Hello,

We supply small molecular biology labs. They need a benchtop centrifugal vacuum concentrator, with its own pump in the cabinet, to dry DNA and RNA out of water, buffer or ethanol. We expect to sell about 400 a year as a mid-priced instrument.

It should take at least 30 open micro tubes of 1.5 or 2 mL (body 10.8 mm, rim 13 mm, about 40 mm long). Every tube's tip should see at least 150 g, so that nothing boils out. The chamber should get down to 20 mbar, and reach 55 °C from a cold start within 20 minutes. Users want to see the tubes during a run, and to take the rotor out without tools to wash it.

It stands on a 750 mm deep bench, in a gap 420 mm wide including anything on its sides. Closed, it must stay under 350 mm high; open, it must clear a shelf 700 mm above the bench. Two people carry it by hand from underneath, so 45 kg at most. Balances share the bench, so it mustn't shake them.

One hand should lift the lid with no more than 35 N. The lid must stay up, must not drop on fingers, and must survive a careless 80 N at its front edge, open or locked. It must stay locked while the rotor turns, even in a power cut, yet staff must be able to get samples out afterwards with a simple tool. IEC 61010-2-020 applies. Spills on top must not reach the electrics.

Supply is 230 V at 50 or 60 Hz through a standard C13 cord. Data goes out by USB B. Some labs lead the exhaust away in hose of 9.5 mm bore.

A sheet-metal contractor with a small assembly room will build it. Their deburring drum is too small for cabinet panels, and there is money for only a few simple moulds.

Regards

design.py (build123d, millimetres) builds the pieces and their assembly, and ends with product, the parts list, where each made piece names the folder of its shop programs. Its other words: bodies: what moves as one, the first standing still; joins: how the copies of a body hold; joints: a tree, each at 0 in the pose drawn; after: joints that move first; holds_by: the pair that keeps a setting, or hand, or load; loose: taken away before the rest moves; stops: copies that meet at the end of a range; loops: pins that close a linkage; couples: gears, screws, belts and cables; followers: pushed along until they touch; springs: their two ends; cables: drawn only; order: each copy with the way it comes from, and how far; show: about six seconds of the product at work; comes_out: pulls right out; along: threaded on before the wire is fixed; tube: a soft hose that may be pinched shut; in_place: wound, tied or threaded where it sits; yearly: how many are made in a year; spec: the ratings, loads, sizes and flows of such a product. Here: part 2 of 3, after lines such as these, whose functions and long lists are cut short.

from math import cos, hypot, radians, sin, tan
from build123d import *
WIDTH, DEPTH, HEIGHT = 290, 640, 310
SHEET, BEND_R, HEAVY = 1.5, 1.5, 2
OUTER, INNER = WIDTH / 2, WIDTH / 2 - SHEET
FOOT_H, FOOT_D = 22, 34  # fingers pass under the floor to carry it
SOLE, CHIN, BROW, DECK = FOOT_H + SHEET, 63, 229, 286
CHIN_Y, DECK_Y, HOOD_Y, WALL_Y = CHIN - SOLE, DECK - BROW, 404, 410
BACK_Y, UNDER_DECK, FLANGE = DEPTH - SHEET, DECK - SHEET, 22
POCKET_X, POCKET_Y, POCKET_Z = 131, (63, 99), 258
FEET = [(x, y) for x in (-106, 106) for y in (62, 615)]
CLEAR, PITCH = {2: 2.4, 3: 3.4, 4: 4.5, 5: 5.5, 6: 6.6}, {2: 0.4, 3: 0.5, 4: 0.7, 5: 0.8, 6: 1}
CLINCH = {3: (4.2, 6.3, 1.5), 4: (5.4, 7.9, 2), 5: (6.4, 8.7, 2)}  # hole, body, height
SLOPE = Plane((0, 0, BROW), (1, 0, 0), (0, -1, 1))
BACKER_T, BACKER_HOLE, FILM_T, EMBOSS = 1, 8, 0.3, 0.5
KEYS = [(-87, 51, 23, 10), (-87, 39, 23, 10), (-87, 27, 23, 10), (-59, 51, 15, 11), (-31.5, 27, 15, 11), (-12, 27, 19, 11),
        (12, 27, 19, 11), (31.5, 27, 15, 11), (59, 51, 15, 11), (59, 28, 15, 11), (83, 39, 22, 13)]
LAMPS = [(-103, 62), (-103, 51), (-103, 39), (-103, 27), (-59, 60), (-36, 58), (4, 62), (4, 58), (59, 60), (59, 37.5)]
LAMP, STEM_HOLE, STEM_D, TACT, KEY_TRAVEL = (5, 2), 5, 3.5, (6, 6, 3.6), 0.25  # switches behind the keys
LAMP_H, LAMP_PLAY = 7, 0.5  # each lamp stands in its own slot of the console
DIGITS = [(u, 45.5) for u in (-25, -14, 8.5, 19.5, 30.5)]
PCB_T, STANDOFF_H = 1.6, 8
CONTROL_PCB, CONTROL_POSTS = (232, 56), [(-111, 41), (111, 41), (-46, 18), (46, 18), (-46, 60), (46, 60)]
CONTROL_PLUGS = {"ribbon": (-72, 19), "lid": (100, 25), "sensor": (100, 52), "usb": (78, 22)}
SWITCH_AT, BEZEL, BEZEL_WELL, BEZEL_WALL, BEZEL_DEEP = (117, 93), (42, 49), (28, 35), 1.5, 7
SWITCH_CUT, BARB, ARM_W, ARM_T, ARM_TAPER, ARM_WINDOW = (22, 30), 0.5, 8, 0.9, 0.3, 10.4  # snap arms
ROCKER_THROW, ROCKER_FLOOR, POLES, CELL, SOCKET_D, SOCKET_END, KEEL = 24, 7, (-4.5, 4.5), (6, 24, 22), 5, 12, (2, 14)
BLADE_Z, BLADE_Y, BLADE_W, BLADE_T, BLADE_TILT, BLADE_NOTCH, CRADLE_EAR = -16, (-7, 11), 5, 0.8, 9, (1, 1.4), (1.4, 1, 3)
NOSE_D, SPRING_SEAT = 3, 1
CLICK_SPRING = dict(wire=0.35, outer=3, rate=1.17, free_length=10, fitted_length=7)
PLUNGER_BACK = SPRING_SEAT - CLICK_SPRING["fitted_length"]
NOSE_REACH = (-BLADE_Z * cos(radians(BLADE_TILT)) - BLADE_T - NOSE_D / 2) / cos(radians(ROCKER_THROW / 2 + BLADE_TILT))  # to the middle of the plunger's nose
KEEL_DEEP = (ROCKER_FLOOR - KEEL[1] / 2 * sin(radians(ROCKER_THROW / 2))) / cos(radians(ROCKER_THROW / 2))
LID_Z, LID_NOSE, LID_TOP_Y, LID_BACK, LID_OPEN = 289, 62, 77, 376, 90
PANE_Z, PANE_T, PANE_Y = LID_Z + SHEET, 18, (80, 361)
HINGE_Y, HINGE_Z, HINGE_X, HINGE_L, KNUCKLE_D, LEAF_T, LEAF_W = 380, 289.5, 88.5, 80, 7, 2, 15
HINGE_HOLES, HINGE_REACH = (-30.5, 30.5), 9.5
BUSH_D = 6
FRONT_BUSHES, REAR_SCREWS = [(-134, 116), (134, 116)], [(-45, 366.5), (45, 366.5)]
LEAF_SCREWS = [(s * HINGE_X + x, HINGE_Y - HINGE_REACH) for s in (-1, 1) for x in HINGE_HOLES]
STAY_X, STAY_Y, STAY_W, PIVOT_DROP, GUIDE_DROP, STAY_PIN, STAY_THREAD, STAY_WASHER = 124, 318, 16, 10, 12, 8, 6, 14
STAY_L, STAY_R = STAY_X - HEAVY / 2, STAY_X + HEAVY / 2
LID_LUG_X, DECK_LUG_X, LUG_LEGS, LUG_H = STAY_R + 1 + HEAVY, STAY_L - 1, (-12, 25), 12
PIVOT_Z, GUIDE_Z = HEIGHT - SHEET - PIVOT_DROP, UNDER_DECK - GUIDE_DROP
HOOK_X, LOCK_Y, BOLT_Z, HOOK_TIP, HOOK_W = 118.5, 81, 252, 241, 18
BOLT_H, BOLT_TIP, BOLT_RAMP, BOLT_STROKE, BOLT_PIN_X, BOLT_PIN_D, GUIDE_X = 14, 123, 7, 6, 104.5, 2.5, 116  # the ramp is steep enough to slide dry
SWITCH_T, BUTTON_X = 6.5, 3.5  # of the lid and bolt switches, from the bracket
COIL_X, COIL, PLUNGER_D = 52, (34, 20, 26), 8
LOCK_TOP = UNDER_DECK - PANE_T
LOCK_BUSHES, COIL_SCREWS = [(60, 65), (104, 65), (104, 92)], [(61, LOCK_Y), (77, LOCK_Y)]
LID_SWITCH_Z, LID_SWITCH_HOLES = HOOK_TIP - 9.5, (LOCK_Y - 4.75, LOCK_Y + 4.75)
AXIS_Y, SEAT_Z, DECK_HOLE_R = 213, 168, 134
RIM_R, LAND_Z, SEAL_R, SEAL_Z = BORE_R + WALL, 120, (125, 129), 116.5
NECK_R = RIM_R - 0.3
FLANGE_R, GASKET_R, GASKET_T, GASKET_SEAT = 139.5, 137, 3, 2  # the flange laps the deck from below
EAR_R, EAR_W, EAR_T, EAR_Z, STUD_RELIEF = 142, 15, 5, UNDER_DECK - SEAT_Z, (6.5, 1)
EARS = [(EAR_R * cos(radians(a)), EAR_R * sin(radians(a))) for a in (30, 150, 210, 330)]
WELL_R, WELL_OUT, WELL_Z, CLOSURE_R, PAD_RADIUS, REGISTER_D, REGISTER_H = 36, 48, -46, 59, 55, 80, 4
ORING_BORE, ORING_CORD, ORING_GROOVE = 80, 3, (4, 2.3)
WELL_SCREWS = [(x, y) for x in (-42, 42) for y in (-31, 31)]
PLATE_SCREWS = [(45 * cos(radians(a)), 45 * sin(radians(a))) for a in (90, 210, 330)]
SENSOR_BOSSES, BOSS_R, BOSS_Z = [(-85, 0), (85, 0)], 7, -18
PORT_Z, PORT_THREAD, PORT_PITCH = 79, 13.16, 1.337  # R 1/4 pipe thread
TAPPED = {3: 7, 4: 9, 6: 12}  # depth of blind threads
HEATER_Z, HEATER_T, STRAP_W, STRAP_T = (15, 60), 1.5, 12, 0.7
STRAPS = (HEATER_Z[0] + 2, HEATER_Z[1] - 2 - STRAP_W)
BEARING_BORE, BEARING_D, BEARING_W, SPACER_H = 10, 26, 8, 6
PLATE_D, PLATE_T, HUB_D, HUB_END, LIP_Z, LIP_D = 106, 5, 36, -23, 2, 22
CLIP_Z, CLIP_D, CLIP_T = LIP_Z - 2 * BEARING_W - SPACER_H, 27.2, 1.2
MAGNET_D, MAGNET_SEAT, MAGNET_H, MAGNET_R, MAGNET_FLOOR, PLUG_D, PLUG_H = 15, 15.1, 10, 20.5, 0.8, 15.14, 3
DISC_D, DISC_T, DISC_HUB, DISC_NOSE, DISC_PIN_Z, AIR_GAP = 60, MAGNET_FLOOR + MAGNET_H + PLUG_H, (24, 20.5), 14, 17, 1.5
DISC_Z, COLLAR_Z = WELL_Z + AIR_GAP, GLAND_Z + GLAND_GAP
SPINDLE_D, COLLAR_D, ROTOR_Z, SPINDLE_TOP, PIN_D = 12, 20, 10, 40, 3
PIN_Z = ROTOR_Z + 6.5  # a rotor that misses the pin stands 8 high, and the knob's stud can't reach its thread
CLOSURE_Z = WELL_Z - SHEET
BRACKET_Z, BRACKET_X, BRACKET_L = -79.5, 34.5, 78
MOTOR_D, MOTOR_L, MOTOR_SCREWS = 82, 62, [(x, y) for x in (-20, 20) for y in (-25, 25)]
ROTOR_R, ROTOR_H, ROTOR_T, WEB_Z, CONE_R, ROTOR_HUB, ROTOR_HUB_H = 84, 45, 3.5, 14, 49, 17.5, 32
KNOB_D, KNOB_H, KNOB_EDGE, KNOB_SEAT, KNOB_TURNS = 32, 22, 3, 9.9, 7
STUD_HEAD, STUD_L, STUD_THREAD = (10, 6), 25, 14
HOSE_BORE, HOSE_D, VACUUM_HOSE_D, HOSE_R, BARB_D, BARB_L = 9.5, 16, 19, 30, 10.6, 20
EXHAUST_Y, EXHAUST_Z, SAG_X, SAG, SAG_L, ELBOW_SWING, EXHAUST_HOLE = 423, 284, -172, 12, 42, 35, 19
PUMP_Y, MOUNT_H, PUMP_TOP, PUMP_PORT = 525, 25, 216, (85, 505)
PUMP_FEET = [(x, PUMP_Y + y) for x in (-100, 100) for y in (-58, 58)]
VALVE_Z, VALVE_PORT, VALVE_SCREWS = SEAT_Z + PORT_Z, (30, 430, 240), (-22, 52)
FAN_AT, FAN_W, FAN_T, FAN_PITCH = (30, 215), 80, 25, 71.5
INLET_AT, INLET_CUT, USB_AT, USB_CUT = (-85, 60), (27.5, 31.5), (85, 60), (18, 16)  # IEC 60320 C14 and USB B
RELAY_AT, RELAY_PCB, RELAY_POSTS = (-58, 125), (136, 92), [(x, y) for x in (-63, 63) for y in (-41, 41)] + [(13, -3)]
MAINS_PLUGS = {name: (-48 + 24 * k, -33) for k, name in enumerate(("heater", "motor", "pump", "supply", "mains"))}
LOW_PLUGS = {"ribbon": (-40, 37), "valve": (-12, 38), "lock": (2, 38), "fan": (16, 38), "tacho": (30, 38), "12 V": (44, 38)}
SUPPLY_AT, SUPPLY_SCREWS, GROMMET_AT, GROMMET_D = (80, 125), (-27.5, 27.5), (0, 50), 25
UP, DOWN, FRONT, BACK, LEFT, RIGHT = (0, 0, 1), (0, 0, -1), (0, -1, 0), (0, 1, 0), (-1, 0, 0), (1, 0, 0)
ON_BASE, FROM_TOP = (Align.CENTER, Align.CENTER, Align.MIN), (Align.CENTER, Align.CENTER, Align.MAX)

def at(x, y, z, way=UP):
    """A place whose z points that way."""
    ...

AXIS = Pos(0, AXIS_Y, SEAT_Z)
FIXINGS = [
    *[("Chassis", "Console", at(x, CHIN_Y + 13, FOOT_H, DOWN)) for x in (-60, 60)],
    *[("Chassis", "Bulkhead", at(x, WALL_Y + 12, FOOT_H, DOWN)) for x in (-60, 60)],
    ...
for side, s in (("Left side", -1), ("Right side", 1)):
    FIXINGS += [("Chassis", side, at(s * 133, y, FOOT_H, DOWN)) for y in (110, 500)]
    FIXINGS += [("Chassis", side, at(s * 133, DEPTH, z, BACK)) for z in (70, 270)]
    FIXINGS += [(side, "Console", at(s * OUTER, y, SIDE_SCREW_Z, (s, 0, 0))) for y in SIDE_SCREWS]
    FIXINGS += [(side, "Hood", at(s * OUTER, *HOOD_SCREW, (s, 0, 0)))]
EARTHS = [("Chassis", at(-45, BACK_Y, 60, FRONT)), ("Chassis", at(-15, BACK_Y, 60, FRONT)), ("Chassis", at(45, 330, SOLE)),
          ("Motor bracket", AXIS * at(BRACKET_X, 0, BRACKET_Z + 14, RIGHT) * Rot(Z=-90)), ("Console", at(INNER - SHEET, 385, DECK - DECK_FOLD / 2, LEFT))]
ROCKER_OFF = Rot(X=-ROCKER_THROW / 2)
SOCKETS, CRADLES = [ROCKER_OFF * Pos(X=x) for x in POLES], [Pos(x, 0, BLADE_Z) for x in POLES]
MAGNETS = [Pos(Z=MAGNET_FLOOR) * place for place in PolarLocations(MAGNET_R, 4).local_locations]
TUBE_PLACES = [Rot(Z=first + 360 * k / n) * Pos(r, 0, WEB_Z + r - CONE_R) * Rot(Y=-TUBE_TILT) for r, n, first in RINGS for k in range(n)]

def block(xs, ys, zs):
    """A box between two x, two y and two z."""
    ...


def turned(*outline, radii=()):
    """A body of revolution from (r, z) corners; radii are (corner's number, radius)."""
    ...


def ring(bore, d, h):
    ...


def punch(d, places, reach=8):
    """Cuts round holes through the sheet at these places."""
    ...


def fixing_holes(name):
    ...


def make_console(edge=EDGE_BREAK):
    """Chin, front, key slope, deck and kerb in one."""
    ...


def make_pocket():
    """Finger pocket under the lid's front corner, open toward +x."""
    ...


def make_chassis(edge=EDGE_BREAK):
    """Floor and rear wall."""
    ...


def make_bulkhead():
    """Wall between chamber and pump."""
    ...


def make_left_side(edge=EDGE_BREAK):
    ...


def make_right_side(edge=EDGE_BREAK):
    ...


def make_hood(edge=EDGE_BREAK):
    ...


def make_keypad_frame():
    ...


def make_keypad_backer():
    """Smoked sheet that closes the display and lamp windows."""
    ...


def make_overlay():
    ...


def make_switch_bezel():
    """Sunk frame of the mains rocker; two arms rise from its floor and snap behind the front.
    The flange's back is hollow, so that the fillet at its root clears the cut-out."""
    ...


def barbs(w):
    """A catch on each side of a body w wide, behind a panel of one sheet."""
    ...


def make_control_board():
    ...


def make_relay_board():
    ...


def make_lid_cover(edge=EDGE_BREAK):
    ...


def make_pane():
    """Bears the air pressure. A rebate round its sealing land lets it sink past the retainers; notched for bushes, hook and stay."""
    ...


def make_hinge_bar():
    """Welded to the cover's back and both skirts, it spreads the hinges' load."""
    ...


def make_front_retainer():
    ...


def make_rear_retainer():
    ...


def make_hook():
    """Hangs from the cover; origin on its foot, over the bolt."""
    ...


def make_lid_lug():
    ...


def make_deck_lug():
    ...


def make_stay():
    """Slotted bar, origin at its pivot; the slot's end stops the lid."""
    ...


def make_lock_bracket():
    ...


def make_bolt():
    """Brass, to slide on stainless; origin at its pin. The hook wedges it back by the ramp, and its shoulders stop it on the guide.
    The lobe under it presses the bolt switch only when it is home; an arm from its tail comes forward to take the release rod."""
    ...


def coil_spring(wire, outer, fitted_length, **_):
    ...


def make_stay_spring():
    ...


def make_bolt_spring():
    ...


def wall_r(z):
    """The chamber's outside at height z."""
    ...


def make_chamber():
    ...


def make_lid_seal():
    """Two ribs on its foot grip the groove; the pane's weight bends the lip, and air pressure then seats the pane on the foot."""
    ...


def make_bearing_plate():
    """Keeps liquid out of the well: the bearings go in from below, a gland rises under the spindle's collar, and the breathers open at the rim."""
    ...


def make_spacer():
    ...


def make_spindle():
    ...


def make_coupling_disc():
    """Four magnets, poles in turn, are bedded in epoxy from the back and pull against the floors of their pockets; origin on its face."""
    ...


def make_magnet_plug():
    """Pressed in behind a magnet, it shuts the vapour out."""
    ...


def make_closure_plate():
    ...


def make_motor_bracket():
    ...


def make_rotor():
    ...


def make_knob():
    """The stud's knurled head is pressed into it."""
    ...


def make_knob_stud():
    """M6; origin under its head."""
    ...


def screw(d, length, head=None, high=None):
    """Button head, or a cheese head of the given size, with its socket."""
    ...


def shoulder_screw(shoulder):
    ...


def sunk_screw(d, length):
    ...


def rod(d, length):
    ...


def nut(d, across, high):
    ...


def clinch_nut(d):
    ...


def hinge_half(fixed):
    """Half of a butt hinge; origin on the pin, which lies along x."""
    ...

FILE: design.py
def barb(length=BARB_L):
    """Hose tail for 9.5 bore, along z."""
    root, crest = HOSE_BORE / 2 + 0.15, BARB_D / 2
    return turned((3, 0), (root, 0), (root, length - 12), (crest, length - 12), (root, length - 6), (crest, length - 6), (root - 0.6, length), (3, length))


def hose(*corners, d=HOSE_D):
    with BuildPart() as part:
        with BuildLine() as path:
            FilletPolyline(*corners, radius=HOSE_R) if len(corners) > 2 else Line(*corners)
        with BuildSketch(Plane(corners[0], z_dir=Vector(corners[1]) - Vector(corners[0]))):
            Circle(d / 2)
            Circle(HOSE_BORE / 2, mode=Mode.SUBTRACT)
        sweep(path=path.line)
    return part.part


def hexagon_fitting(body, z):
    with BuildPart() as part:
        add(body)
        with BuildSketch(Plane.XY.offset(z)):
            RegularPolygon(9.5, 6, major_radius=False)
            Circle(3, mode=Mode.SUBTRACT)
        extrude(amount=6)
        add(Pos(Z=z + 6) * barb())
    return part.part


def elbow():
    with BuildPart() as part:
        Box(14, 14, 14)
        fillet(part.edges(), 4)
        for way in (RIGHT, DOWN):
            add(at(0, 0, 0, way) * ring(6, 13, 8))
            add(at(*Vector(way) * 8, way) * barb())
        Box(7, 7, 7, mode=Mode.SUBTRACT)
        punch(6, [at(6, 0, 0, RIGHT), at(0, 0, -6)], 6)
    return part.part


def snap_in(cut, flange, deep, recess):
    """A panel part with its flange on z = 0 and a recess (w, h, depth) in its face."""
    with BuildPart() as part:
        Box(*flange, 2, align=ON_BASE)
        Box(cut[0] - 0.2, cut[1] - 0.2, deep, align=FROM_TOP)
        add(barbs(cut[0] - 0.2))
        with Locations((0, 0, 2)):
            Box(*recess, align=FROM_TOP, mode=Mode.SUBTRACT)
    return part.part


def rocker():
    """A socket for each pole guides a sprung plunger, and the keel between them stops on the case both ways."""
    with BuildPart() as part:
        with BuildSketch(Plane.YZ):
            Polygon((-10, -3), (10, -3), (12, 2.5), (0, 3.5), (-10.5, 7.5), align=None)
        extrude(amount=9, both=True)
        with Locations(at(0, 0, 0, RIGHT)):
            Cylinder(1.5, 21)
        with Locations(ROCKER_OFF):
            Box(*KEEL, KEEL_DEEP, align=FROM_TOP)
        with Locations(*SOCKETS):
            Cylinder(SOCKET_D / 2, SOCKET_END, align=FROM_TOP)
            with Locations((0, 0, SPRING_SEAT)):
                Cylinder(NOSE_D / 2 + 0.1, SPRING_SEAT + SOCKET_END, align=FROM_TOP, mode=Mode.SUBTRACT)
    return part.part


def rocker_plunger():
    """Origin on the rocker's pivot."""
    with BuildPart() as part, Locations((0, 0, -NOSE_REACH)):
        Cylinder(NOSE_D / 2, NOSE_REACH + PLUNGER_BACK, align=ON_BASE)
        Sphere(NOSE_D / 2)
    return part.part


def contact_blade():
    """A see-saw that tips as the plunger crosses its cradle; origin on the cradle's edge."""
    with BuildPart() as part:
        add(block((-BLADE_W / 2, BLADE_W / 2), BLADE_Y, (0, BLADE_T)))
        with GridLocations(BLADE_W - BLADE_NOTCH[0], 0, 2, 1):
            Box(*BLADE_NOTCH, BLADE_T, align=ON_BASE, mode=Mode.SUBTRACT)
    return part.part


def rocker_body():
    """Each pole's cell has a rest, a cradle with ears in the blade's notches, and a fixed contact. These are in one with the case."""
    floor, dip, (tail, tip) = -CELL[2] - BLADE_Z, tan(radians(BLADE_TILT)), BLADE_Y
    with BuildPart() as part:
        add(snap_in(SWITCH_CUT, (25, 33), 24, (18.4, 26, ROCKER_FLOOR + 2)))
        punch(3.1, [at(0, 0, 0, RIGHT)], 21.2)
        with Locations(*[(x, 0) for x in POLES]):
            Box(*CELL, align=FROM_TOP, mode=Mode.SUBTRACT)
        with BuildSketch(*[place * Plane.YZ.location for place in CRADLES]):
            Polygon((-1.5, floor), (1.5, floor), (0, 0), align=None)
            for a, b in ((tail, tail + 2), (tip - 1.5, tip)):
                Polygon((a, floor), (b, floor), (b, -abs(b) * dip), (a, -abs(a) * dip), align=None)
        extrude(amount=CELL[0] / 2, both=True)
        with Locations(*CRADLES), GridLocations(CELL[0] - CRADLE_EAR[0], 0, 2, 1):
            Box(*CRADLE_EAR)
    return part.part


def digit():
    with BuildPart() as part:
        Box(10, 13, 7.5, align=ON_BASE)
        with BuildSketch(Plane.XY.offset(7.5)):
            with GridLocations(0, 4.8, 1, 3):
                Rectangle(4, 1)
            with GridLocations(5.4, 4.8, 2, 2):
                Rectangle(1, 3.8)
        extrude(amount=-0.3, mode=Mode.SUBTRACT)
    return part.part


def solenoid():
    with BuildPart() as part:
        add(block((COIL_X, COIL_X + COIL[0]), (LOCK_Y - COIL[1] / 2, LOCK_Y + COIL[1] / 2), (BOLT_Z - COIL[2] / 2, BOLT_Z + COIL[2] / 2)))
        punch(PLUNGER_D + 0.1, [at(COIL_X + COIL[0], LOCK_Y, BOLT_Z, RIGHT)], 2 * 28)
        punch(3, [at(*p, BOLT_Z + COIL[2] / 2) for p in COIL_SCREWS], 12)
    return part.part


def plunger():
    with BuildPart() as part:
        add(at(COIL_X + COIL[0] - 28 + BOLT_STROKE - BOLT_PIN_X, 0, 0, RIGHT) * rod(PLUNGER_D, BOLT_PIN_X + 4 - (COIL_X + COIL[0] - 28 + BOLT_STROKE)))
        add(block((-3.5, 4), (-1.1, 1.1), (-4, 4)), mode=Mode.SUBTRACT)
        punch(BOLT_PIN_D, [at(0, 0, 0, BACK)], 10)
    return part.part


def lock_switch():
    with BuildPart() as part:
        add(block((GUIDE_X, GUIDE_X + SWITCH_T), (LOCK_Y - 10, LOCK_Y + 10), (LID_SWITCH_Z - 3, HOOK_TIP - 2.5)))
        punch(CLEAR[2], [at(GUIDE_X, y, LID_SWITCH_Z, RIGHT) for y in LID_SWITCH_HOLES], 14)
        punch(3.1, [BUTTON], 18)
    return part.part


def on_wall(z, high, under, t):
    """A band round the chamber, t thick, on a layer `under` thick."""
    return turned(*[(wall_r(v) + under, v) for v in (z, z + high)], *[(wall_r(v) + under + t, v) for v in (z + high, z)])


def heater():
    """The thermostat lies in a pocket between the straps, and feels the wall through a cold patch."""
    low, high = HEATER_Z
    with BuildPart() as part:
        add(on_wall(low, high - low, 0, HEATER_T))
        add(at(-wall_r(high), 0, (low + high) / 2, LEFT) * rod(15, 8))
    return part.part


def strap(z):
    with BuildPart() as part:
        add(on_wall(z, STRAP_W, HEATER_T, STRAP_T))
        add(block((-10, 10), (wall_r(z + STRAP_W) + HEATER_T + 0.1, wall_r(z) + 12), (z, z + STRAP_W)))
        add(at(10, wall_r(z) + 7.5, z + STRAP_W / 2, RIGHT) * rod(7, 8))
    return part.part


def grommet(hole, bore, lip, t):
    r = hole / 2
    return turned((bore / 2, -t), (r + lip, -t), (r + lip, 0), (r, 0), (r, SHEET), (r + lip, SHEET), (r + lip, SHEET + t), (bore / 2, SHEET + t))


def pump_mount():
    return turned((2.5, 0), (10, 0), (10, 4), (6.5, 9), (6.5, MOUNT_H - 9), (10, MOUNT_H - 4), (10, MOUNT_H), (2.5, MOUNT_H), (2.5, MOUNT_H + 8), (0, MOUNT_H + 8), (0, 8), (2.5, 8))


def motor():
    with BuildPart() as part:
        add(turned((0, -MOTOR_L), (MOTOR_D / 2, -MOTOR_L), (MOTOR_D / 2, 0), (5.03, 0), (5.03, -14), (20, -14), (20, -50), (0, -50), radii=[(1, 6)]))
        punch(4, MOTOR_SCREWS, 20)
    return part.part


def motor_shaft():
    with BuildPart() as part:
        add(turned((0, -49.9), (19.7, -49.9), (19.7, -14.1), (4.99, -14.1), (4.99, 28), (0, 28)))
        punch(PIN_D, [at(0, 0, CLOSURE_Z - AIR_GAP - DISC_PIN_Z - BRACKET_Z, RIGHT)], 12)
    return part.part


def pump():
    """Two heads in series on one motor; origin under its foot plate."""
    port_x, port_y, top = PUMP_PORT[0], PUMP_PORT[1] - PUMP_Y, PUMP_TOP - SOLE - MOUNT_H
    with BuildPart() as part:
        Box(240, 136, 8, align=ON_BASE)
        with Locations(at(0, 0, 66, RIGHT)):
            Cylinder(58, 100)
        for s in (-1, 1):
            add(block((s * 48, s * 122), (-44, 44), (8, top - 28)))
            with Locations((s * port_x, 0, top)):
                Cylinder(42, 28, align=FROM_TOP)
            add(Pos(s * port_x, port_y, top) * barb())
        with Locations(at(0, port_y, top - 14, RIGHT)):
            Cylinder(6, 2 * port_x)
        punch(6, [at(s * port_x, port_y, top) for s in (-1, 1)], 28)
        punch(7, [at(0, port_y, top - 14, RIGHT)], 2 * port_x + 8)
        punch(5, [(x, y - PUMP_Y) for x, y in PUMP_FEET], 20)
    return part.part


def valve():
    x, y, z = VALVE_PORT
    with BuildPart() as part:
        add(block((VALVE_SCREWS[0] - 7, VALVE_SCREWS[1] + 7), (WALL_Y + SHEET, WALL_Y + 2 * SHEET), (z - 15, VALVE_Z + 13)))
        add(block((-13, 13), (WALL_Y + SHEET, y + 12), (z, VALVE_Z + 13)))
        add(block((-13, x + 12), (WALL_Y + SHEET, y + 12), (z - 15, z)))
        add(at(x / 2, y, z - 15, DOWN) * rod(30, 36))
        add([at(0, WALL_Y + SHEET, VALVE_Z, FRONT) * barb(), at(x, y, z) * barb()])
        add([at(0, WALL_Y, VALVE_Z, BACK) * rod(6, y - WALL_Y), at(0, y, z - 8) * rod(7, VALVE_Z - z + 12), at(x, y, z - 8) * rod(6, 9),
             block((-4, x + 4), (y - 4, y + 4), (z - 11, z - 4))], mode=Mode.SUBTRACT)
        fixing_holes("Vacuum valve")
    return part.part


def fan():
    with BuildPart() as part:
        Box(FAN_W, FAN_W, FAN_T, align=ON_BASE)
        Cylinder(FAN_W / 2 - 2, FAN_T, align=ON_BASE, mode=Mode.SUBTRACT)
        Cylinder(16, FAN_T, align=ON_BASE)
        with PolarLocations(27, 4), Locations((0, 0, 2)):
            Box(24, 4, 4)
        with GridLocations(FAN_PITCH, FAN_PITCH, 2, 2):
            Cylinder(1.9, FAN_T, align=ON_BASE, mode=Mode.SUBTRACT)
    return part.part


def supply():
    with BuildPart() as part:
        Box(51, 78, 28, align=ON_BASE)
        punch(3, [(0, z) for z in SUPPLY_SCREWS], 10)
    return part.part


def lug_probe(d):
    """Ring lug with a barrel of diameter d beside it."""
    with BuildPart() as part:
        add(ring(3.2, 7, 1))
        add(block((-2, 2), (3, 12), (0, 1)))
        add(at(0, 7, d / 2, BACK) * rod(d, 14))
    return part.part


def micro_tube():
    """1.5 mL, its cap standing open; origin under the rim."""
    with BuildPart() as part:
        add(turned((0, -38), (1.8, -38), (5.4, -20), (5.4, 0), (6.5, 0), (6.5, 1.2), (4.5, 1.2), (4.5, -20), (1.2, -37), (0, -37)))
        add([block((6, 8), (-2, 2), (0.4, 1.2)), block((7.4, 8), (-2, 2), (0.4, 5))])
        add(at(8, 0, 10, LEFT) * turned((0, 0), (6, 0), (6, 1), (4.5, 1), (4.5, 3.5), (3.7, 3.5), (3.7, 1), (0, 1)))
    return part.part


# ---- Places

KEYPAD = Location(SLOPE)
ROTOR = AXIS * Pos(Z=ROTOR_Z)
DISCS = [AXIS * Pos(Z=DISC_Z), AXIS * Rot(Z=90) * at(0, 0, CLOSURE_Z - AIR_GAP, DOWN)]
BEARINGS = [AXIS * Pos(Z=z) for z in (LIP_Z - BEARING_W, CLIP_Z)]
HINGES = [Pos(s * HINGE_X, HINGE_Y, HINGE_Z) for s in (-1, 1)]
BUTTON = at(GUIDE_X + BUTTON_X, LOCK_Y, HOOK_TIP, DOWN)
BEHIND = Pos(2 * GUIDE_X - SHEET, 2 * LOCK_Y) * Rot(Z=180)  # the bolt switch stands back to back with the lid switch
SWITCH = at(SWITCH_AT[0], BEZEL_DEEP, SWITCH_AT[1], FRONT)
RELAY = at(RELAY_AT[0], WALL_Y + SHEET - STANDOFF_H, RELAY_AT[1], FRONT)
SUPPLY = at(SUPPLY_AT[0], WALL_Y, SUPPLY_AT[1], FRONT)
INLET = at(INLET_AT[0], DEPTH, INLET_AT[1], BACK)
FUSE, PROBE = (AXIS * at(*p, BOSS_Z, DOWN) for p in SENSOR_BOSSES)
PORT_Y = AXIS_Y + wall_r(PORT_Z) + 1
LEG = Pos(SAG_X, EXHAUST_Y, EXHAUST_Z) * Rot(Y=-SAG) * Pos(X=-SAG_L) * Rot(X=-ELBOW_SWING)
PLUG_AT = (-470, 640, 18)
on_stay = lambda x, z=GUIDE_Z, way=RIGHT: at(x, STAY_Y, z, way)

if __name__ == "__main__":
    m3x8, m4x8, m4x12, bush, standoff = screw(3, 8), screw(4, 8), screw(4, 12), ring(3, BUSH_D, PANE_T), ring(3, CLINCH[3][0], STANDOFF_H)
    lock_nut, stay_washer = nut(4, 7, 5), ring(STAY_PIN + 0.2, STAY_WASHER, 1)
    assembly = Compound(children=[
        Location() * make_chassis(),  # Chassis-1
        Location() * make_console(),  # Console-1
        Location() * make_bulkhead(),  # Bulkhead-1
        Location() * make_left_side(),  # Left side-1
        Location() * make_right_side(),  # Right side-1
        Location() * make_hood(),  # Hood-1
        *[Pos(s * POCKET_X, sum(POCKET_Y) / 2, POCKET_Z) * Rot(Z=90 - 90 * s) * make_pocket() for s in (-1, 1)],  # Finger pocket
        *[place * m4x8 for *_, place in FIXINGS],  # Cabinet screw
        *[place * at(0, 0, -2 * SHEET, DOWN) * clinch_nut(4) for *_, place in FIXINGS],  # Cabinet nut
        *[Pos(*p, 0) * turned((5.5, 0), (FOOT_D / 2, 0), (FOOT_D / 2, 8), (13, 9), (13, FOOT_H), (2.7, FOOT_H), (2.7, FOOT_H - 7), (5.5, FOOT_H - 7), radii=[(1, 2)]) for p in FEET],  # Foot
        *[at(*p, FOOT_H - 7, DOWN) * screw(5, 12) for p in FEET],  # Foot screw
        *[at(*p, SOLE) * clinch_nut(5) for p in FEET],  # Foot nut
        KEYPAD * make_keypad_frame(),  # Keypad frame-1
        KEYPAD * make_keypad_backer(),  # Keypad backer-1
        KEYPAD * Pos(Z=BACKER_T) * make_overlay(),  # Overlay-1
        KEYPAD * Pos(Z=-STANDOFF_H - PCB_T) * make_control_board(),  # Control board-1
        *[KEYPAD * Pos(*p, -STANDOFF_H) * digit() for p in DIGITS],  # Display digit
        *[KEYPAD * Pos(*p, -STANDOFF_H) * Box(*LAMP, LAMP_H, align=ON_BASE) for p in LAMPS],  # Lamp
        *[KEYPAD * Pos(*key[:2], -STANDOFF_H) * (Box(*TACT, align=ON_BASE) - Pos(Z=1) * rod(STEM_D + 0.1, 3)) for key in KEYS],  # Key switch
        *[KEYPAD * at(*key[:2], BACKER_T + EMBOSS, DOWN) * rod(STEM_D, 8.5 - KEY_TRAVEL) for key in KEYS],  # Key stem
        *[KEYPAD * at(*p, 0, DOWN) * standoff for p in CONTROL_POSTS],  # Control standoff
        *[KEYPAD * at(*p, -STANDOFF_H - PCB_T, DOWN) * screw(3, 6) for p in CONTROL_POSTS],  # Control screw
        at(SWITCH_AT[0], 0, SWITCH_AT[1], FRONT) * make_switch_bezel(),  # Switch bezel-1
        SWITCH * rocker_body(),  # Mains switch-1
        SWITCH * rocker(),  # Rocker-1
        *[SWITCH * place * Pos(Z=PLUNGER_BACK) * coil_spring(**CLICK_SPRING) for place in SOCKETS],  # Rocker spring
        *[SWITCH * place * rocker_plunger() for place in SOCKETS],  # Rocker plunger
        *[SWITCH * place * Rot(X=BLADE_TILT) * contact_blade() for place in CRADLES],  # Contact blade
        Location() * make_lid_cover(),  # Lid cover-1
        Pos(Z=PANE_Z) * make_pane(),  # Lid pane-1
        Pos(Z=LID_Z) * make_front_retainer(),  # Front retainer-1
        Pos(Z=LID_Z) * make_rear_retainer(),  # Rear retainer-1
        Pos(Z=PANE_Z) * make_hinge_bar(),  # Hinge bar-1
        *[at(*p, PANE_Z) * bush for p in FRONT_BUSHES],  # Lid bush
        *[at(*p, LID_Z, DOWN) * m3x8 for p in FRONT_BUSHES + REAR_SCREWS],  # Lid screw
        *[at(*p, LID_Z - LEAF_T, DOWN) * sunk_screw(3, 10) for p in LEAF_SCREWS],  # Leaf screw
        *[place * hinge_half(True) for place in HINGES],  # Hinge base
        *[place * hinge_half(False) for place in HINGES],  # Hinge leaf
        *[at(x, HINGE_Y + HINGE_REACH, DECK + LEAF_T) * m3x8 for x, _ in LEAF_SCREWS],  # Hinge screw
        *[at(x, HINGE_Y + HINGE_REACH, UNDER_DECK, DOWN) * clinch_nut(3) for x, _ in LEAF_SCREWS],  # Hinge nut
        Pos(HOOK_X, LOCK_Y, HEIGHT - SHEET) * make_hook(),  # Lid hook-1
        Pos(LID_LUG_X, STAY_Y, HEIGHT - SHEET) * make_lid_lug(),  # Lid lug-1
        Pos(DECK_LUG_X, STAY_Y, UNDER_DECK) * make_deck_lug(),  # Deck lug-1
        *[place * nut(STAY_THREAD, 10, 7) for place in (on_stay(LID_LUG_X, PIVOT_Z), on_stay(DECK_LUG_X - HEAVY, way=LEFT))],  # Stay nut
        on_stay(STAY_L, PIVOT_Z) * make_stay(),  # Stay-1
        on_stay(STAY_R + 1, PIVOT_Z, LEFT) * shoulder_screw(5),  # Pivot screw-1
        on_stay(STAY_L - 1) * shoulder_screw(16),  # Guide screw-1
        *[on_stay(x) * stay_washer for x in (STAY_L - 1, STAY_R)],  # Friction washer
        on_stay(STAY_R + 1) * stay_washer,  # Spring washer-1
        on_stay(STAY_R + 2) * make_stay_spring(),  # Stay spring-1
        Location() * make_lock_bracket(),  # Lock bracket-1
        *[at(*p, LOCK_TOP) * bush for p in LOCK_BUSHES],  # Lock bush
        *[at(*p, LOCK_TOP - SHEET, DOWN) * m3x8 for p in LOCK_BUSHES],  # Lock screw
        Location() * solenoid(),  # Solenoid-1
        Pos(BOLT_PIN_X, LOCK_Y, BOLT_Z) * plunger(),  # Solenoid plunger-1
        *[at(*p, LOCK_TOP) * screw(3, 6) for p in COIL_SCREWS],  # Solenoid screw
        Pos(BOLT_PIN_X, LOCK_Y, BOLT_Z) * make_bolt(),  # Lock bolt-1
        at(BOLT_PIN_X, LOCK_Y + PLUNGER_D / 2, BOLT_Z, FRONT) * rod(BOLT_PIN_D, PLUNGER_D),  # Bolt pin-1
        at(BOLT_PIN_X - 3, LOCK_Y, BOLT_Z, LEFT) * ring(8.4, 16, 1.6),  # Bolt washer-1
        at(COIL_X + COIL[0], LOCK_Y, BOLT_Z, RIGHT) * make_bolt_spring(),  # Bolt spring-1
        Location() * lock_switch(),  # Lid switch-1
        BUTTON * rod(3, 7),  # Lid switch button-1
        BEHIND * lock_switch(),  # Bolt switch-1
        BEHIND * BUTTON * rod(3, 7),  # Bolt switch button-1
        *[at(GUIDE_X + SWITCH_T, y, LID_SWITCH_Z, RIGHT) * screw(2, 20, 3.8, 2) for y in LID_SWITCH_HOLES],  # Lid switch screw
        *[at(GUIDE_X - SHEET - SWITCH_T, y, LID_SWITCH_Z, LEFT) * nut(2, 4, 1.6) for y in LID_SWITCH_HOLES],  # Lid switch nut
        AXIS * make_chamber(),  # Chamber-1
        *[AXIS * at(*p, EAR_Z, DOWN) * (rod(4, 16) + rod(5.5, 0.8)) for p in EARS],  # Chamber stud
        *[AXIS * at(*p, EAR_Z - EAR_T, DOWN) * lock_nut for p in EARS],  # Chamber nut
        AXIS * Pos(Z=SEAL_Z) * make_lid_seal(),  # Lid seal-1
        AXIS * Pos(Z=EAR_Z - GASKET_SEAT) * ring(2 * NECK_R + 0.6, 2 * GASKET_R - 0.6, GASKET_T),  # Deck gasket-1
        AXIS * heater(),  # Band heater-1
        AXIS * strap(STRAPS[0]),  # Lower heater strap-1
        AXIS * strap(STRAPS[1]),  # Upper heater strap-1
        FUSE * lug_probe(5),  # Thermal fuse-1
        PROBE * lug_probe(4),  # Thermistor-1
        *[place * Pos(Z=1) * screw(3, 6) for place in (FUSE, PROBE)],  # Sensor screw
        at(0, PORT_Y, VALVE_Z, BACK) * hexagon_fitting(Pos(Z=-11) * ring(6, PORT_THREAD, 11), 0),  # Vacuum port-1
        AXIS * make_bearing_plate(),  # Bearing plate-1
        *[AXIS * at(*p, PLATE_T) * m4x12 for p in PLATE_SCREWS],  # Plate screw
        *[place * ring(15.4, BEARING_D, BEARING_W) for place in BEARINGS],  # Outer ring
        *[place * ring(BEARING_BORE, 15.1, BEARING_W) for place in BEARINGS],  # Inner ring
        AXIS * Pos(Z=CLIP_Z + BEARING_W) * make_spacer(),  # Bearing spacer-1
        AXIS * Pos(Z=CLIP_Z - CLIP_T) * (ring(23, CLIP_D, CLIP_T) - block((0, 20), (-3, 3), (0, 2))),  # Circlip-1
        AXIS * make_spindle(),  # Spindle-1
        AXIS * at(-COLLAR_D / 2, 0, PIN_Z, RIGHT) * rod(PIN_D, COLLAR_D),  # Drive pin-1
        *[place * make_coupling_disc() for place in DISCS],  # Coupling disc
        *[place * spot * rod(MAGNET_D, MAGNET_H) for place in DISCS for spot in MAGNETS],  # Magnet
        *[place * spot * Pos(Z=MAGNET_H) * make_magnet_plug() for place in DISCS for spot in MAGNETS],  # Magnet plug
        *[place * at(-DISC_HUB[0] / 2, 0, DISC_PIN_Z, RIGHT) * rod(PIN_D, DISC_HUB[0]) for place in DISCS],  # Disc pin
        AXIS * Pos(Z=WELL_Z + ORING_GROOVE[1] / 2) * Solid.make_torus((ORING_BORE + ORING_CORD) / 2, ORING_CORD / 2),  # Well O-ring-1
        AXIS * Pos(Z=CLOSURE_Z) * make_closure_plate(),  # Closure plate-1
        AXIS * make_motor_bracket(),  # Motor bracket-1
        *[AXIS * at(*p, CLOSURE_Z - SHEET, DOWN) * screw(4, 10, 7, 4) for p in WELL_SCREWS],  # Well screw
        AXIS * Pos(Z=BRACKET_Z) * motor(),  # Motor-1
        AXIS * Pos(Z=BRACKET_Z) * Rot(Z=90) * motor_shaft(),  # Motor shaft-1
        *[AXIS * at(*p, BRACKET_Z + SHEET) * m4x8 for p in MOTOR_SCREWS],  # Motor screw
        ROTOR * make_rotor(),  # Rotor-1
        ROTOR * Pos(Z=ROTOR_HUB_H) * make_knob(),  # Rotor knob-1
        ROTOR * Pos(Z=ROTOR_HUB_H + KNOB_H - STUD_HEAD[1]) * make_knob_stud(),  # Knob stud-1
        *[ROTOR * place * Pos(Z=0.2) * micro_tube() for place in TUBE_PLACES[:24:3]],  # Sample tube
        Pos(0, PUMP_Y, SOLE + MOUNT_H) * pump(),  # Pump-1
        *[Pos(*p, SOLE) * pump_mount() for p in PUMP_FEET],  # Pump mount
        *[at(*p, FOOT_H, DOWN) * screw(5, 8) for p in PUMP_FEET],  # Pump screw
        Location() * valve(),  # Vacuum valve-1
        Location() * hose((0, PORT_Y + 6, VALVE_Z), (0, WALL_Y + SHEET, VALVE_Z), d=VACUUM_HOSE_D),  # Chamber hose-1
        Location() * hose(VALVE_PORT, (*VALVE_PORT[:2], 292), (*PUMP_PORT, 292), (*PUMP_PORT, PUMP_TOP), d=VACUUM_HOSE_D),  # Suction hose-1
        Location() * hose((-PUMP_PORT[0], PUMP_PORT[1], PUMP_TOP), (-PUMP_PORT[0], PUMP_PORT[1], EXHAUST_Z), (-PUMP_PORT[0], EXHAUST_Y, EXHAUST_Z), (SAG_X, EXHAUST_Y, EXHAUST_Z), (LEG * Pos(X=8)).position),  # Exhaust hose-1
        Pos(-PUMP_PORT[0], PUMP_PORT[1], PUMP_TOP + 6) * ring(HOSE_D, HOSE_D + 1.2, 7),  # Exhaust clip-1
        at(-OUTER, EXHAUST_Y, EXHAUST_Z, RIGHT) * grommet(EXHAUST_HOLE, HOSE_D, 1.5, 1),  # Exhaust grommet-1
        LEG * elbow(),  # Exhaust elbow-1
        LEG * hose((0, 0, -8), (0, 0, -65)),  # Drop hose-1
        LEG * Pos(Z=-71) * hexagon_fitting(turned((PORT_THREAD / 2, -18), (10.5, -18), (10.5, -12), (9, -10), (9, 0), (3, 0), (3, -8), (PORT_THREAD / 2, -8)), 0),  # Silencer adaptor-1
        LEG * Pos(Z=-89) * turned((0, -30), (8.5, -30), (8.5, 0), (PORT_THREAD / 2, 0), (PORT_THREAD / 2, 8), (4, 8), (4, -26), (0, -26), radii=[(1, 5)]),  # Silencer-1
        at(FAN_AT[0], BACK_Y, FAN_AT[1], FRONT) * fan(),  # Fan-1
        *[at(FAN_AT[0], DEPTH, FAN_AT[1], BACK) * spot * screw(4.8, 13, 9.1, 4) for spot in GridLocations(FAN_PITCH, FAN_PITCH, 2, 2).local_locations],  # Fan screw
        RELAY * make_relay_board(),  # Relay board-1
        *[RELAY * Pos(*p, -STANDOFF_H) * standoff for p in RELAY_POSTS],  # Relay standoff
        *[RELAY * Pos(*p, PCB_T) * screw(3, 6) for p in RELAY_POSTS],  # Relay screw
        SUPPLY * supply(),  # Power supply-1
        *[SUPPLY * at(0, z, -SHEET, DOWN) * screw(3, 5) for z in SUPPLY_SCREWS],  # Supply screw
        at(GROMMET_AT[0], WALL_Y, GROMMET_AT[1], BACK) * grommet(GROMMET_D, 19, 2.5, 2),  # Grommet-1

        INLET * snap_in(INLET_CUT, (31, 35), 26, (24, 16.5, 17)),  # Mains inlet-1
        INLET * (block((-11.9, 11.9), (-8.1, 8.1), (-15, 3)) + block((-13, 13), (-10, 10), (3, 36))),  # Cord connector-1
        at(*PLUG_AT, LEFT) * turned((0, 0), (6, 0), (18, 25), (18, 45), (0, 45)),  # Mains plug-1
        at(USB_AT[0], DEPTH, USB_AT[1], BACK) * snap_in(USB_CUT, (22, 20), 24, (8.5, 7.8, 10)),  # USB socket-1
        *[place * Pos(Z=-SHEET) * rod(4, 12) for _, place in EARTHS],  # Earth stud
        *[place * (ring(4.3, 9, 1) + block((-2.5, 2.5), (3, 16), (0, 1))) for _, place in EARTHS],  # Earth lug
        *[place * Pos(Z=1) * lock_nut for _, place in EARTHS],  # Earth nut
    ])


def copies(name, count=1, first=1):
    return [f"{name}-{k}" for k in range(first, first + count)]


def ones(*names):
    return [f"{name}-1" for name in names]


def nuts_in(piece):
    return [f"Cabinet nut-{k + 1}" for k, (_, inner, _) in enumerate(FIXINGS) if inner == piece]


def joined(many, one, how):
    return [[copy, f"{one}-1", how] for copy in many]


def put(what, way=UP, travel=30, **more):
    return {"put": ones(what) if isinstance(what, str) else what, "from": [round(v, 4) for v in way], "travel": travel, **more}


def group(name, *steps):
    return {"group": name, "steps": list(steps)}


def along(pairs, names, sign=1):
    """Steps that put screws on from the side to which their places point, or nuts, with sign -1, from the opposite side."""
    ways = {}
    for name, place in zip(names, pairs):
        ways.setdefault(tuple(round(sign * v) for v in place.z_axis.direction), []).append(name)
    return [put(some, way, 12) for way, some in ways.items()]


def fixing_steps(kind, test):
    chosen = [(f"Cabinet {kind}-{k + 1}", place) for k, (outer, inner, place) in enumerate(FIXINGS) if test(outer, inner)]
    return along([place for _, place in chosen], [name for name, _ in chosen], 1 if kind == "screw" else -1)


def clinch(piece):
    return fixing_steps("nut", lambda outer, inner: inner == piece)


def earth_studs(piece):
    return [put([f"Earth {part}-{k}"], place.z_axis.direction * sign, 14)
            for k, (owner, place) in enumerate(EARTHS, 1) if owner == piece for part, sign in (("stud", -1), ("lug", 1), ("nut", 1))]


def screw_on(*pair):
    return fixing_steps("screw", lambda *both: both == pair)


def made(name, material, finish, **more):
    return {name: {"folder": name.lower().replace(" ", "_"), "material": material, "finish": finish, **more}}


def unit(name, material, finish, grams, *threads, **more):
    return {"bought": name, "material": material, "finish": finish, "grams": grams, **({"threads": list(threads)} if threads else {}), **more}


def thread(d, pitch, start, end, male=False):
    return {"male": male, "d": d, "pitch": pitch, "from": list(start), "to": list(end)}


def tapped(d, pitch, places, top, deep):
    return [thread(d, pitch, (*p, top), (*p, top - deep)) for p in places]


def spot(place, x=0, y=0, z=0):
    return [round(v, 1) for v in (place * Pos(x, y, z)).position]


def wire(d, colour, *points):
    return {"d": d, "finish": f"{colour} plastic", "through": [["frame", list(p), list(way)] for p, way in points]}


def pair(d, colours, pitch, *points):
    """Two leads side by side."""
    return [wire(d, colour, *[((x + s * pitch / 2, y, z), way) for (x, y, z), way in points]) for s, colour in zip((-1, 1), colours)]


def on_relay(name, x=0):
    u, v = {**MAINS_PLUGS, **LOW_PLUGS}[name]
    return spot(RELAY, u + x, v, PCB_T + (12 if name in MAINS_PLUGS else 7))


def on_control(name, x=0):
    u, v = CONTROL_PLUGS[name]
    return spot(KEYPAD, u + x, v, -STANDOFF_H - PCB_T - 6)


def on_switch(side, y):
    return GUIDE_X - SHEET / 2 + side * (SHEET + SWITCH_T) / 2, LOCK_Y + y, LID_SWITCH_Z - 3


def on_earth(number):
    return spot(EARTHS[number - 1][1], y=15, z=1)


def through_wall(x, z):
    return (GROMMET_AT[0] + x, WALL_Y, GROMMET_AT[1] + z), FRONT


def under_pump(x):
    return [((x, y, SOLE + 6), FRONT) for y in (PUMP_Y + 66, PUMP_Y - 70)]


def act(name, joint, start, end, grip, place, by, curve, source="worked", hold="Chassis-1", **more):
    return {"act": name, "joint": joint, "from": start, "to": end, "grip": grip, "at": place, "hold": hold, "by": by, "curve": curve, "source": source, **more}


GREY, WHITE, BLUE, STEEL, STAINLESS = "#a9acaf paint", "#f1f3f5 paint", "#2f62c4 plastic", "steel DC01", "stainless steel 304"
INWARD, OUTWARD, TUBE_WAY = (0, 0.7071, -0.7071), (0, -0.7071, 0.7071), [round(v, 4) for v in TUBE_PLACES[0].z_axis.direction]
SOCKET_WAY = [round(v, 4) for v in (SWITCH * SOCKETS[0]).z_axis.direction]
SPIN_AT, TUBES, BOLT_PARTS = spot(AXIS), copies("Sample tube", 8), ones("Lock bolt", "Solenoid plunger", "Bolt pin", "Bolt washer")
weld_bush = unit("weld bush M3 x 6 x 18", "mild steel S235", "copper", 3, thread(3, 0.5, (0, 0, 0), (0, 0, PANE_T)))
hinge, tactile = "butt hinge 80 x 30 x 2, stainless", "tactile switch 6 x 6 x 9.5, 2.6 N, travel 0.25"
lock_magnet, interlock = "pull solenoid 12 V 4 W, 100% duty, 3 N at stroke 6", "sealed plunger microswitch 20 x 6.5 x 10, 0.1 A, 0.6 N, travel 3.5"
mains_switch = "two-pole rocker switch 22 x 30, 250 V 16 A, 60 N mm, with plunger springs of {rate} N/mm, free length {free_length}".format(**CLICK_SPRING)
drive_motor = "induction motor 230 V 25 W, 1300 rpm on 50 Hz and 1600 on 60 Hz, with capacitor, tacho, thermal cut-out and cross-drilled shaft"
stay_screw = lambda shoulder: unit(f"low-head shoulder screw 8 x {shoulder}, M6", "alloy steel 42CrMo4", "zinc steel", round(5.5 + 0.4 * shoulder, 1), thread(6, 1, (0, 0, 0), (0, 0, -10), True))
heater_strap = unit("worm-drive hose clamp 250 to 270 x 12", STAINLESS, "stainless steel", 65, flexible=True)
silicone_hose = lambda length, d=HOSE_D: unit(f"silicone hose {HOSE_BORE} x {d}, {length} long", "silicone", "#dfe3ee clear", round(length * (d * d - HOSE_BORE ** 2) / 1100), flexible=True)
START_KEY, TUBE_GRIP = spot(KEYPAD, *KEYS[8][:2], BACKER_T + EMBOSS), spot(ROTOR * TUBE_PLACES[0], 8, 0, 12)
MAINS, LOW, SIGNAL, EARTH_WIRE = ("#6b3f1d", "#2456b0"), ("#c0281e", "#1c1c1c"), ("#e8e8e8", "#e8e8e8"), "#8db52c"
LID_GRIP, STAY_BRAKE = [-INNER + 5, LOCK_Y, LID_Z], [["Friction washer-1", "Stay-1"], ["Friction washer-2", "Stay-1"], "Stay spring-1"]

product = {
    "name": "Benchtop centrifugal vacuum concentrator",
    "yearly": 400,
    "pieces": {
        **made("Chassis", STEEL, GREY), **made("Console", STEEL, GREY), **made("Bulkhead", STEEL, GREY), **made("Hood", STEEL, GREY),
        **made("Left side", STEEL, WHITE), **made("Right side", STEEL, WHITE), **made("Finger pocket", STEEL, GREY),
        **made("Keypad frame", "ABS", BLUE), **made("Keypad backer", "PC", "#5a5556 clear"), **made("Overlay", "PET", "#2b4682 plastic", flexible=True),
        **made("Switch bezel", "ABS V0", BLUE), **made("Control board", "FR4", "black plastic"), **made("Relay board", "FR4", "green plastic"),
        **made("Lid cover", STEEL, GREY), **made("Lid pane", "PC", "clear"), **made("Front retainer", STEEL, GREY), **made("Rear retainer", STEEL, GREY),
        **made("Hinge bar", "mild steel S235", GREY),
        **made("Lid hook", STAINLESS, "stainless steel"), **made("Lid lug", STAINLESS, "stainless steel"), **made("Deck lug", STAINLESS, "stainless steel"),
        **made("Stay", STAINLESS, "stainless steel"),
        **made("Stay spring", "spring steel", "steel"), **made("Bolt spring", "spring steel", "steel"),
        **made("Lock bracket", STAINLESS, "stainless steel"), **made("Lock bolt", "brass C260", "brass"),
        **made("Chamber", "aluminium A356", "#4b5054 paint"), **made("Lid seal", "silicone", "black rubber"),  # the chamber's coat is PTFE
        **made("Bearing plate", "aluminium 6061-T6", "#4b5054 anodised aluminium"), **made("Bearing spacer", "stainless steel 303", "stainless steel"),
        **made("Spindle", "stainless steel 316", "stainless steel", threads=tapped(6, 1, [(0, 0)], SPINDLE_TOP, TAPPED[6])), **made("Coupling disc", "aluminium 6061-T6", "anodised aluminium"),
        **made("Magnet plug", "aluminium 6061-T6", "aluminium"), **made("Closure plate", STAINLESS, "stainless steel"), **made("Motor bracket", STAINLESS, "stainless steel"),
        **made("Rotor", "PP", "#f2f0e2 plastic"), **made("Rotor knob", "acetal (POM)", "#d5d6d0 plastic"),
        **made("Knob stud", "stainless steel 303", "stainless steel", threads=[thread(6, 1, (0, 0, -STUD_L), (0, 0, STUD_THREAD - STUD_L), True)]),
        "Cabinet screw": {"bought": "ISO7380 M4x8", "finish": "blackened steel"}, "Cabinet nut": {"bought": "CLINCH M4"},
        "Foot": unit("rubber foot 34 x 22 for M5", "rubber NR", "#5c6064 rubber", 16), "Foot screw": {"bought": "ISO7380 M5x12"}, "Foot nut": {"bought": "CLINCH M5"},
        "Display digit": unit("seven-segment LED display 10 mm, common cathode, 0.1 W", "PC", "#3a3436 plastic", 1),
        "Lamp": unit("rectangular LED 5 x 2 x 7, green, 0.01 W", "PC", "#e6f2e0 plastic", 0.2),
        "Key switch": unit(tactile, "PA6 V0", "black plastic", 0.3), "Key stem": unit(tactile, "PA6 V0", "black plastic", 0.1),
        "Control standoff": {"bought": "STANDOFF M3x8"}, "Control screw": {"bought": "ISO7380 M3x6"},
        "Mains switch": unit(mains_switch, "PA6 V0", "black plastic", 12), "Rocker": unit(mains_switch, "PA6 V0", "black plastic", 2),
        "Rocker spring": unit(mains_switch, "spring steel", "steel", 0.06), "Rocker plunger": unit(mains_switch, "PA6 V0", "white plastic", 0.08),
        "Contact blade": unit(mains_switch, "brass C260", "brass", 0.6),
        "Lid bush": weld_bush, "Lock bush": weld_bush, "Lid screw": {"bought": "ISO7380 M3x8"}, "Lock screw": {"bought": "ISO7380 M3x8"},
        "Hinge base": unit(hinge, STAINLESS, "stainless steel", 30), "Hinge leaf": unit(hinge, STAINLESS, "stainless steel", 23),
        "Leaf screw": {"bought": "ISO10642 M3x10"}, "Hinge screw": {"bought": "ISO7380 M3x8"}, "Hinge nut": {"bought": "CLINCH M3"},
        "Pivot screw": stay_screw(5), "Guide screw": stay_screw(16), "Stay nut": {"bought": "ISO7040 M6"},
        "Friction washer": unit("nylon washer 8.2 x 14 x 1", "PA6", "white plastic", 0.1), "Spring washer": unit("shim washer DIN 988 8 x 14 x 1", "steel C45", "steel", 0.8),
        "Solenoid": unit(lock_magnet, "mild steel S235", "zinc steel", 90, *tapped(3, 0.5, COIL_SCREWS, BOLT_Z + COIL[2] / 2, 6)),
        "Solenoid plunger": unit(lock_magnet, "mild steel S235", "zinc steel", 16), "Solenoid screw": {"bought": "ISO7380 M3x6"},
        "Bolt pin": unit("spring pin ISO 8752 2.5 x 8", "stainless spring steel 301", "stainless steel", 0.2), "Bolt washer": {"bought": "ISO7089 M8"},
        "Lid switch": unit(interlock, "PBT-GF30 V0", "black plastic", 2), "Lid switch button": unit(interlock, "acetal (POM)", "red plastic", 0.1),
        "Bolt switch": unit(interlock, "PBT-GF30 V0", "black plastic", 2), "Bolt switch button": unit(interlock, "acetal (POM)", "red plastic", 0.1),
        "Lid switch screw": {"bought": "ISO4762 M2x20"}, "Lid switch nut": {"bought": "ISO4032 M2"},
        "Chamber stud": unit("weld stud ISO 13918 PT M4 x 16", "mild steel S235", "copper", 2, thread(4, 0.7, (0, 0, 1), (0, 0, 16), True)), "Chamber nut": {"bought": "ISO10511 M4"},
        "Deck gasket": unit("closed-cell silicone foam strip 6 x 3, 840 long", "foam", "black rubber", 5),
        # The limit thermostat keeps the rim within what the polycarbonate pane bears; the fuse stands behind it
        "Band heater": unit("self-adhesive silicone band heater 230 V 250 W with 75 C limit thermostat", "silicone", "#d9541e rubber", 85),
        "Lower heater strap": heater_strap, "Upper heater strap": heater_strap,
        "Thermal fuse": unit("thermal fuse 98 C 250 V 10 A, insulated, on a ring lug", "copper", "white plastic", 3),
        "Thermistor": unit("NTC thermistor 10 k on a ring lug", "copper", "black plastic", 2), "Sensor screw": {"bought": "ISO7380 M3x6"},
        "Vacuum port": unit("hose nipple R 1/4 x 9.5", "PP", "white plastic", 4, thread(PORT_THREAD, PORT_PITCH, (0, 0, 0), (0, 0, -11), True)),
        "Plate screw": {"bought": "ISO7380 M4x12", "material": "stainless steel 316"},
        "Outer ring": {"bought": "BEARING 6000", "material": "stainless steel 420"}, "Inner ring": {"bought": "BEARING 6000", "material": "stainless steel 420"},
        "Circlip": unit("circlip DIN 472 26 x 1.2", "stainless spring steel 301", "stainless steel", 1, flexible=True),
        "Drive pin": {"bought": "ISO2338 3x20", "material": "stainless steel 316"}, "Magnet": {"bought": "MAGNET 15x10"},
        "Disc pin": unit("spring pin ISO 8752 3 x 24", "stainless spring steel 301", "stainless steel", 0.8), "Well O-ring": {"bought": "ORING 80x3", "material": "rubber EPDM"},
        "Well screw": {"bought": "ISO4762 M4x10"}, "Motor screw": {"bought": "ISO7380 M4x8"},
        "Motor": unit(drive_motor, "aluminium A380", "#30343a paint", 1100, *tapped(4, 0.7, MOTOR_SCREWS, 0, 10)), "Motor shaft": unit(drive_motor, "steel C45", "steel", 360),
        "Sample tube": unit("micro tube 1.5 mL", "PP medical", "clear", 1, prop=True),
        "Pump": unit("two-head ETFE diaphragm vacuum pump 230 V 50/60 Hz 180 W, 30 L/min, 10 mbar, with thermal cut-out", "ETFE", "#8d9296 paint", 11500,
                     *tapped(5, 0.8, [(x, y - PUMP_Y) for x, y in PUMP_FEET], 8, 8)),
        # The pump bounces at 11 Hz on these, half its stroke rate
        "Pump mount": unit("waisted rubber buffer 20 x 25, 40 Shore A, 15 N/mm, M5 stud and nut", "rubber NR", "black rubber", 14,
                           thread(5, 0.8, (0, 0, 0), (0, 0, 8)), thread(5, 0.8, (0, 0, MOUNT_H), (0, 0, MOUNT_H + 8), True)),
        "Pump screw": {"bought": "ISO7380 M5x8"},
        "Vacuum valve": unit("three-way solenoid valve 12 V 5 W, venting when off", "PVDF", "#3a3d42 plastic", 220),
        "Chamber hose": silicone_hose(60, VACUUM_HOSE_D), "Suction hose": silicone_hose(210, VACUUM_HOSE_D), "Exhaust hose": silicone_hose(260), "Drop hose": silicone_hose(55),
        "Exhaust clip": unit("stepless ear clip 16", STAINLESS, "stainless steel", 2), "Exhaust grommet": unit("grommet 19 for hose 16", "silicone", "white rubber", 1),
        "Exhaust elbow": unit("barbed elbow 9.5", "PP", "white plastic", 4),
        "Silencer adaptor": unit("hose adaptor 9.5 x Rp 1/4", "PP", "black plastic", 7, thread(PORT_THREAD, PORT_PITCH, (0, 0, -18), (0, 0, -8))),
        "Silencer": unit("porous exhaust silencer R 1/4", "HDPE", "#ecece8 plastic", 4, thread(PORT_THREAD, PORT_PITCH, (0, 0, 0), (0, 0, 8), True)),
        "Fan": unit("fan 80 x 25, 12 V 2 W", "PBT-GF30 V0", "black plastic", 80), "Fan screw": {"bought": "TAPPING 4.8x13"},
        "Relay standoff": {"bought": "STANDOFF M3x8"}, "Relay screw": {"bought": "ISO7380 M3x6"},
        "Power supply": unit("enclosed power supply 230 V to 12 V 25 W", "aluminium 5052-H32", "aluminium", 170, *tapped(3, 0.5, [(0, z) for z in SUPPLY_SCREWS], 5, 5)),
        "Supply screw": {"bought": "ISO7380 M3x5"}, "Grommet": unit("cable grommet 25", "rubber EPDM", "black rubber", 3),
        "Mains inlet": unit("mains inlet IEC 60320 C14 with fuse T 6.3 A", "PA6 V0", "black plastic", 16),
        "Cord connector": unit("cord connector IEC 60320 C13", "PVC", "#6b7073 plastic", 30), "Mains plug": unit("mains plug CEE 7/7", "PVC", "#6b7073 plastic", 45),
        "USB socket": unit("panel USB B socket with serial bridge", "PA6 V0", "black plastic", 8),
        "Earth stud": {"bought": "STUD M4x12", "material": "stainless steel 420"},
        "Earth lug": unit("ring terminal M4, earth", "copper", "tin", 1), "Earth nut": {"bought": "ISO10511 M4"},
    },
    "bodies": {
        "frame": ["Chassis-1"],
        "lid": ones("Lid cover", "Lid pane", "Front retainer", "Rear retainer", "Hinge bar", "Lid hook", "Lid lug", "Pivot screw", "Stay nut")
        + copies("Lid bush", 2) + copies("Lid screw", 4) + copies("Leaf screw", 4) + copies("Hinge leaf", 2),
        "stay": ["Stay-1"], "bolt": BOLT_PARTS, "button": ["Lid switch button-1"], "bolt button": ["Bolt switch button-1"], "rocker": ["Rocker-1"], "key": ["Key stem-9"],
        "plungers": copies("Rocker plunger", 2), "blades": copies("Contact blade", 2),  # both poles move as one
        "motor": ["Motor shaft-1", "Coupling disc-2", "Disc pin-2", *copies("Magnet", 4, 5), *copies("Magnet plug", 4, 5)],
        "spindle": ones("Spindle", "Drive pin", "Coupling disc", "Disc pin") + copies("Magnet", 4) + copies("Magnet plug", 4) + copies("Inner ring", 2),
        "rotor": ["Rotor-1", *TUBES[1:]], "knob": ones("Rotor knob", "Knob stud"), "tube": TUBES[:1],
    },
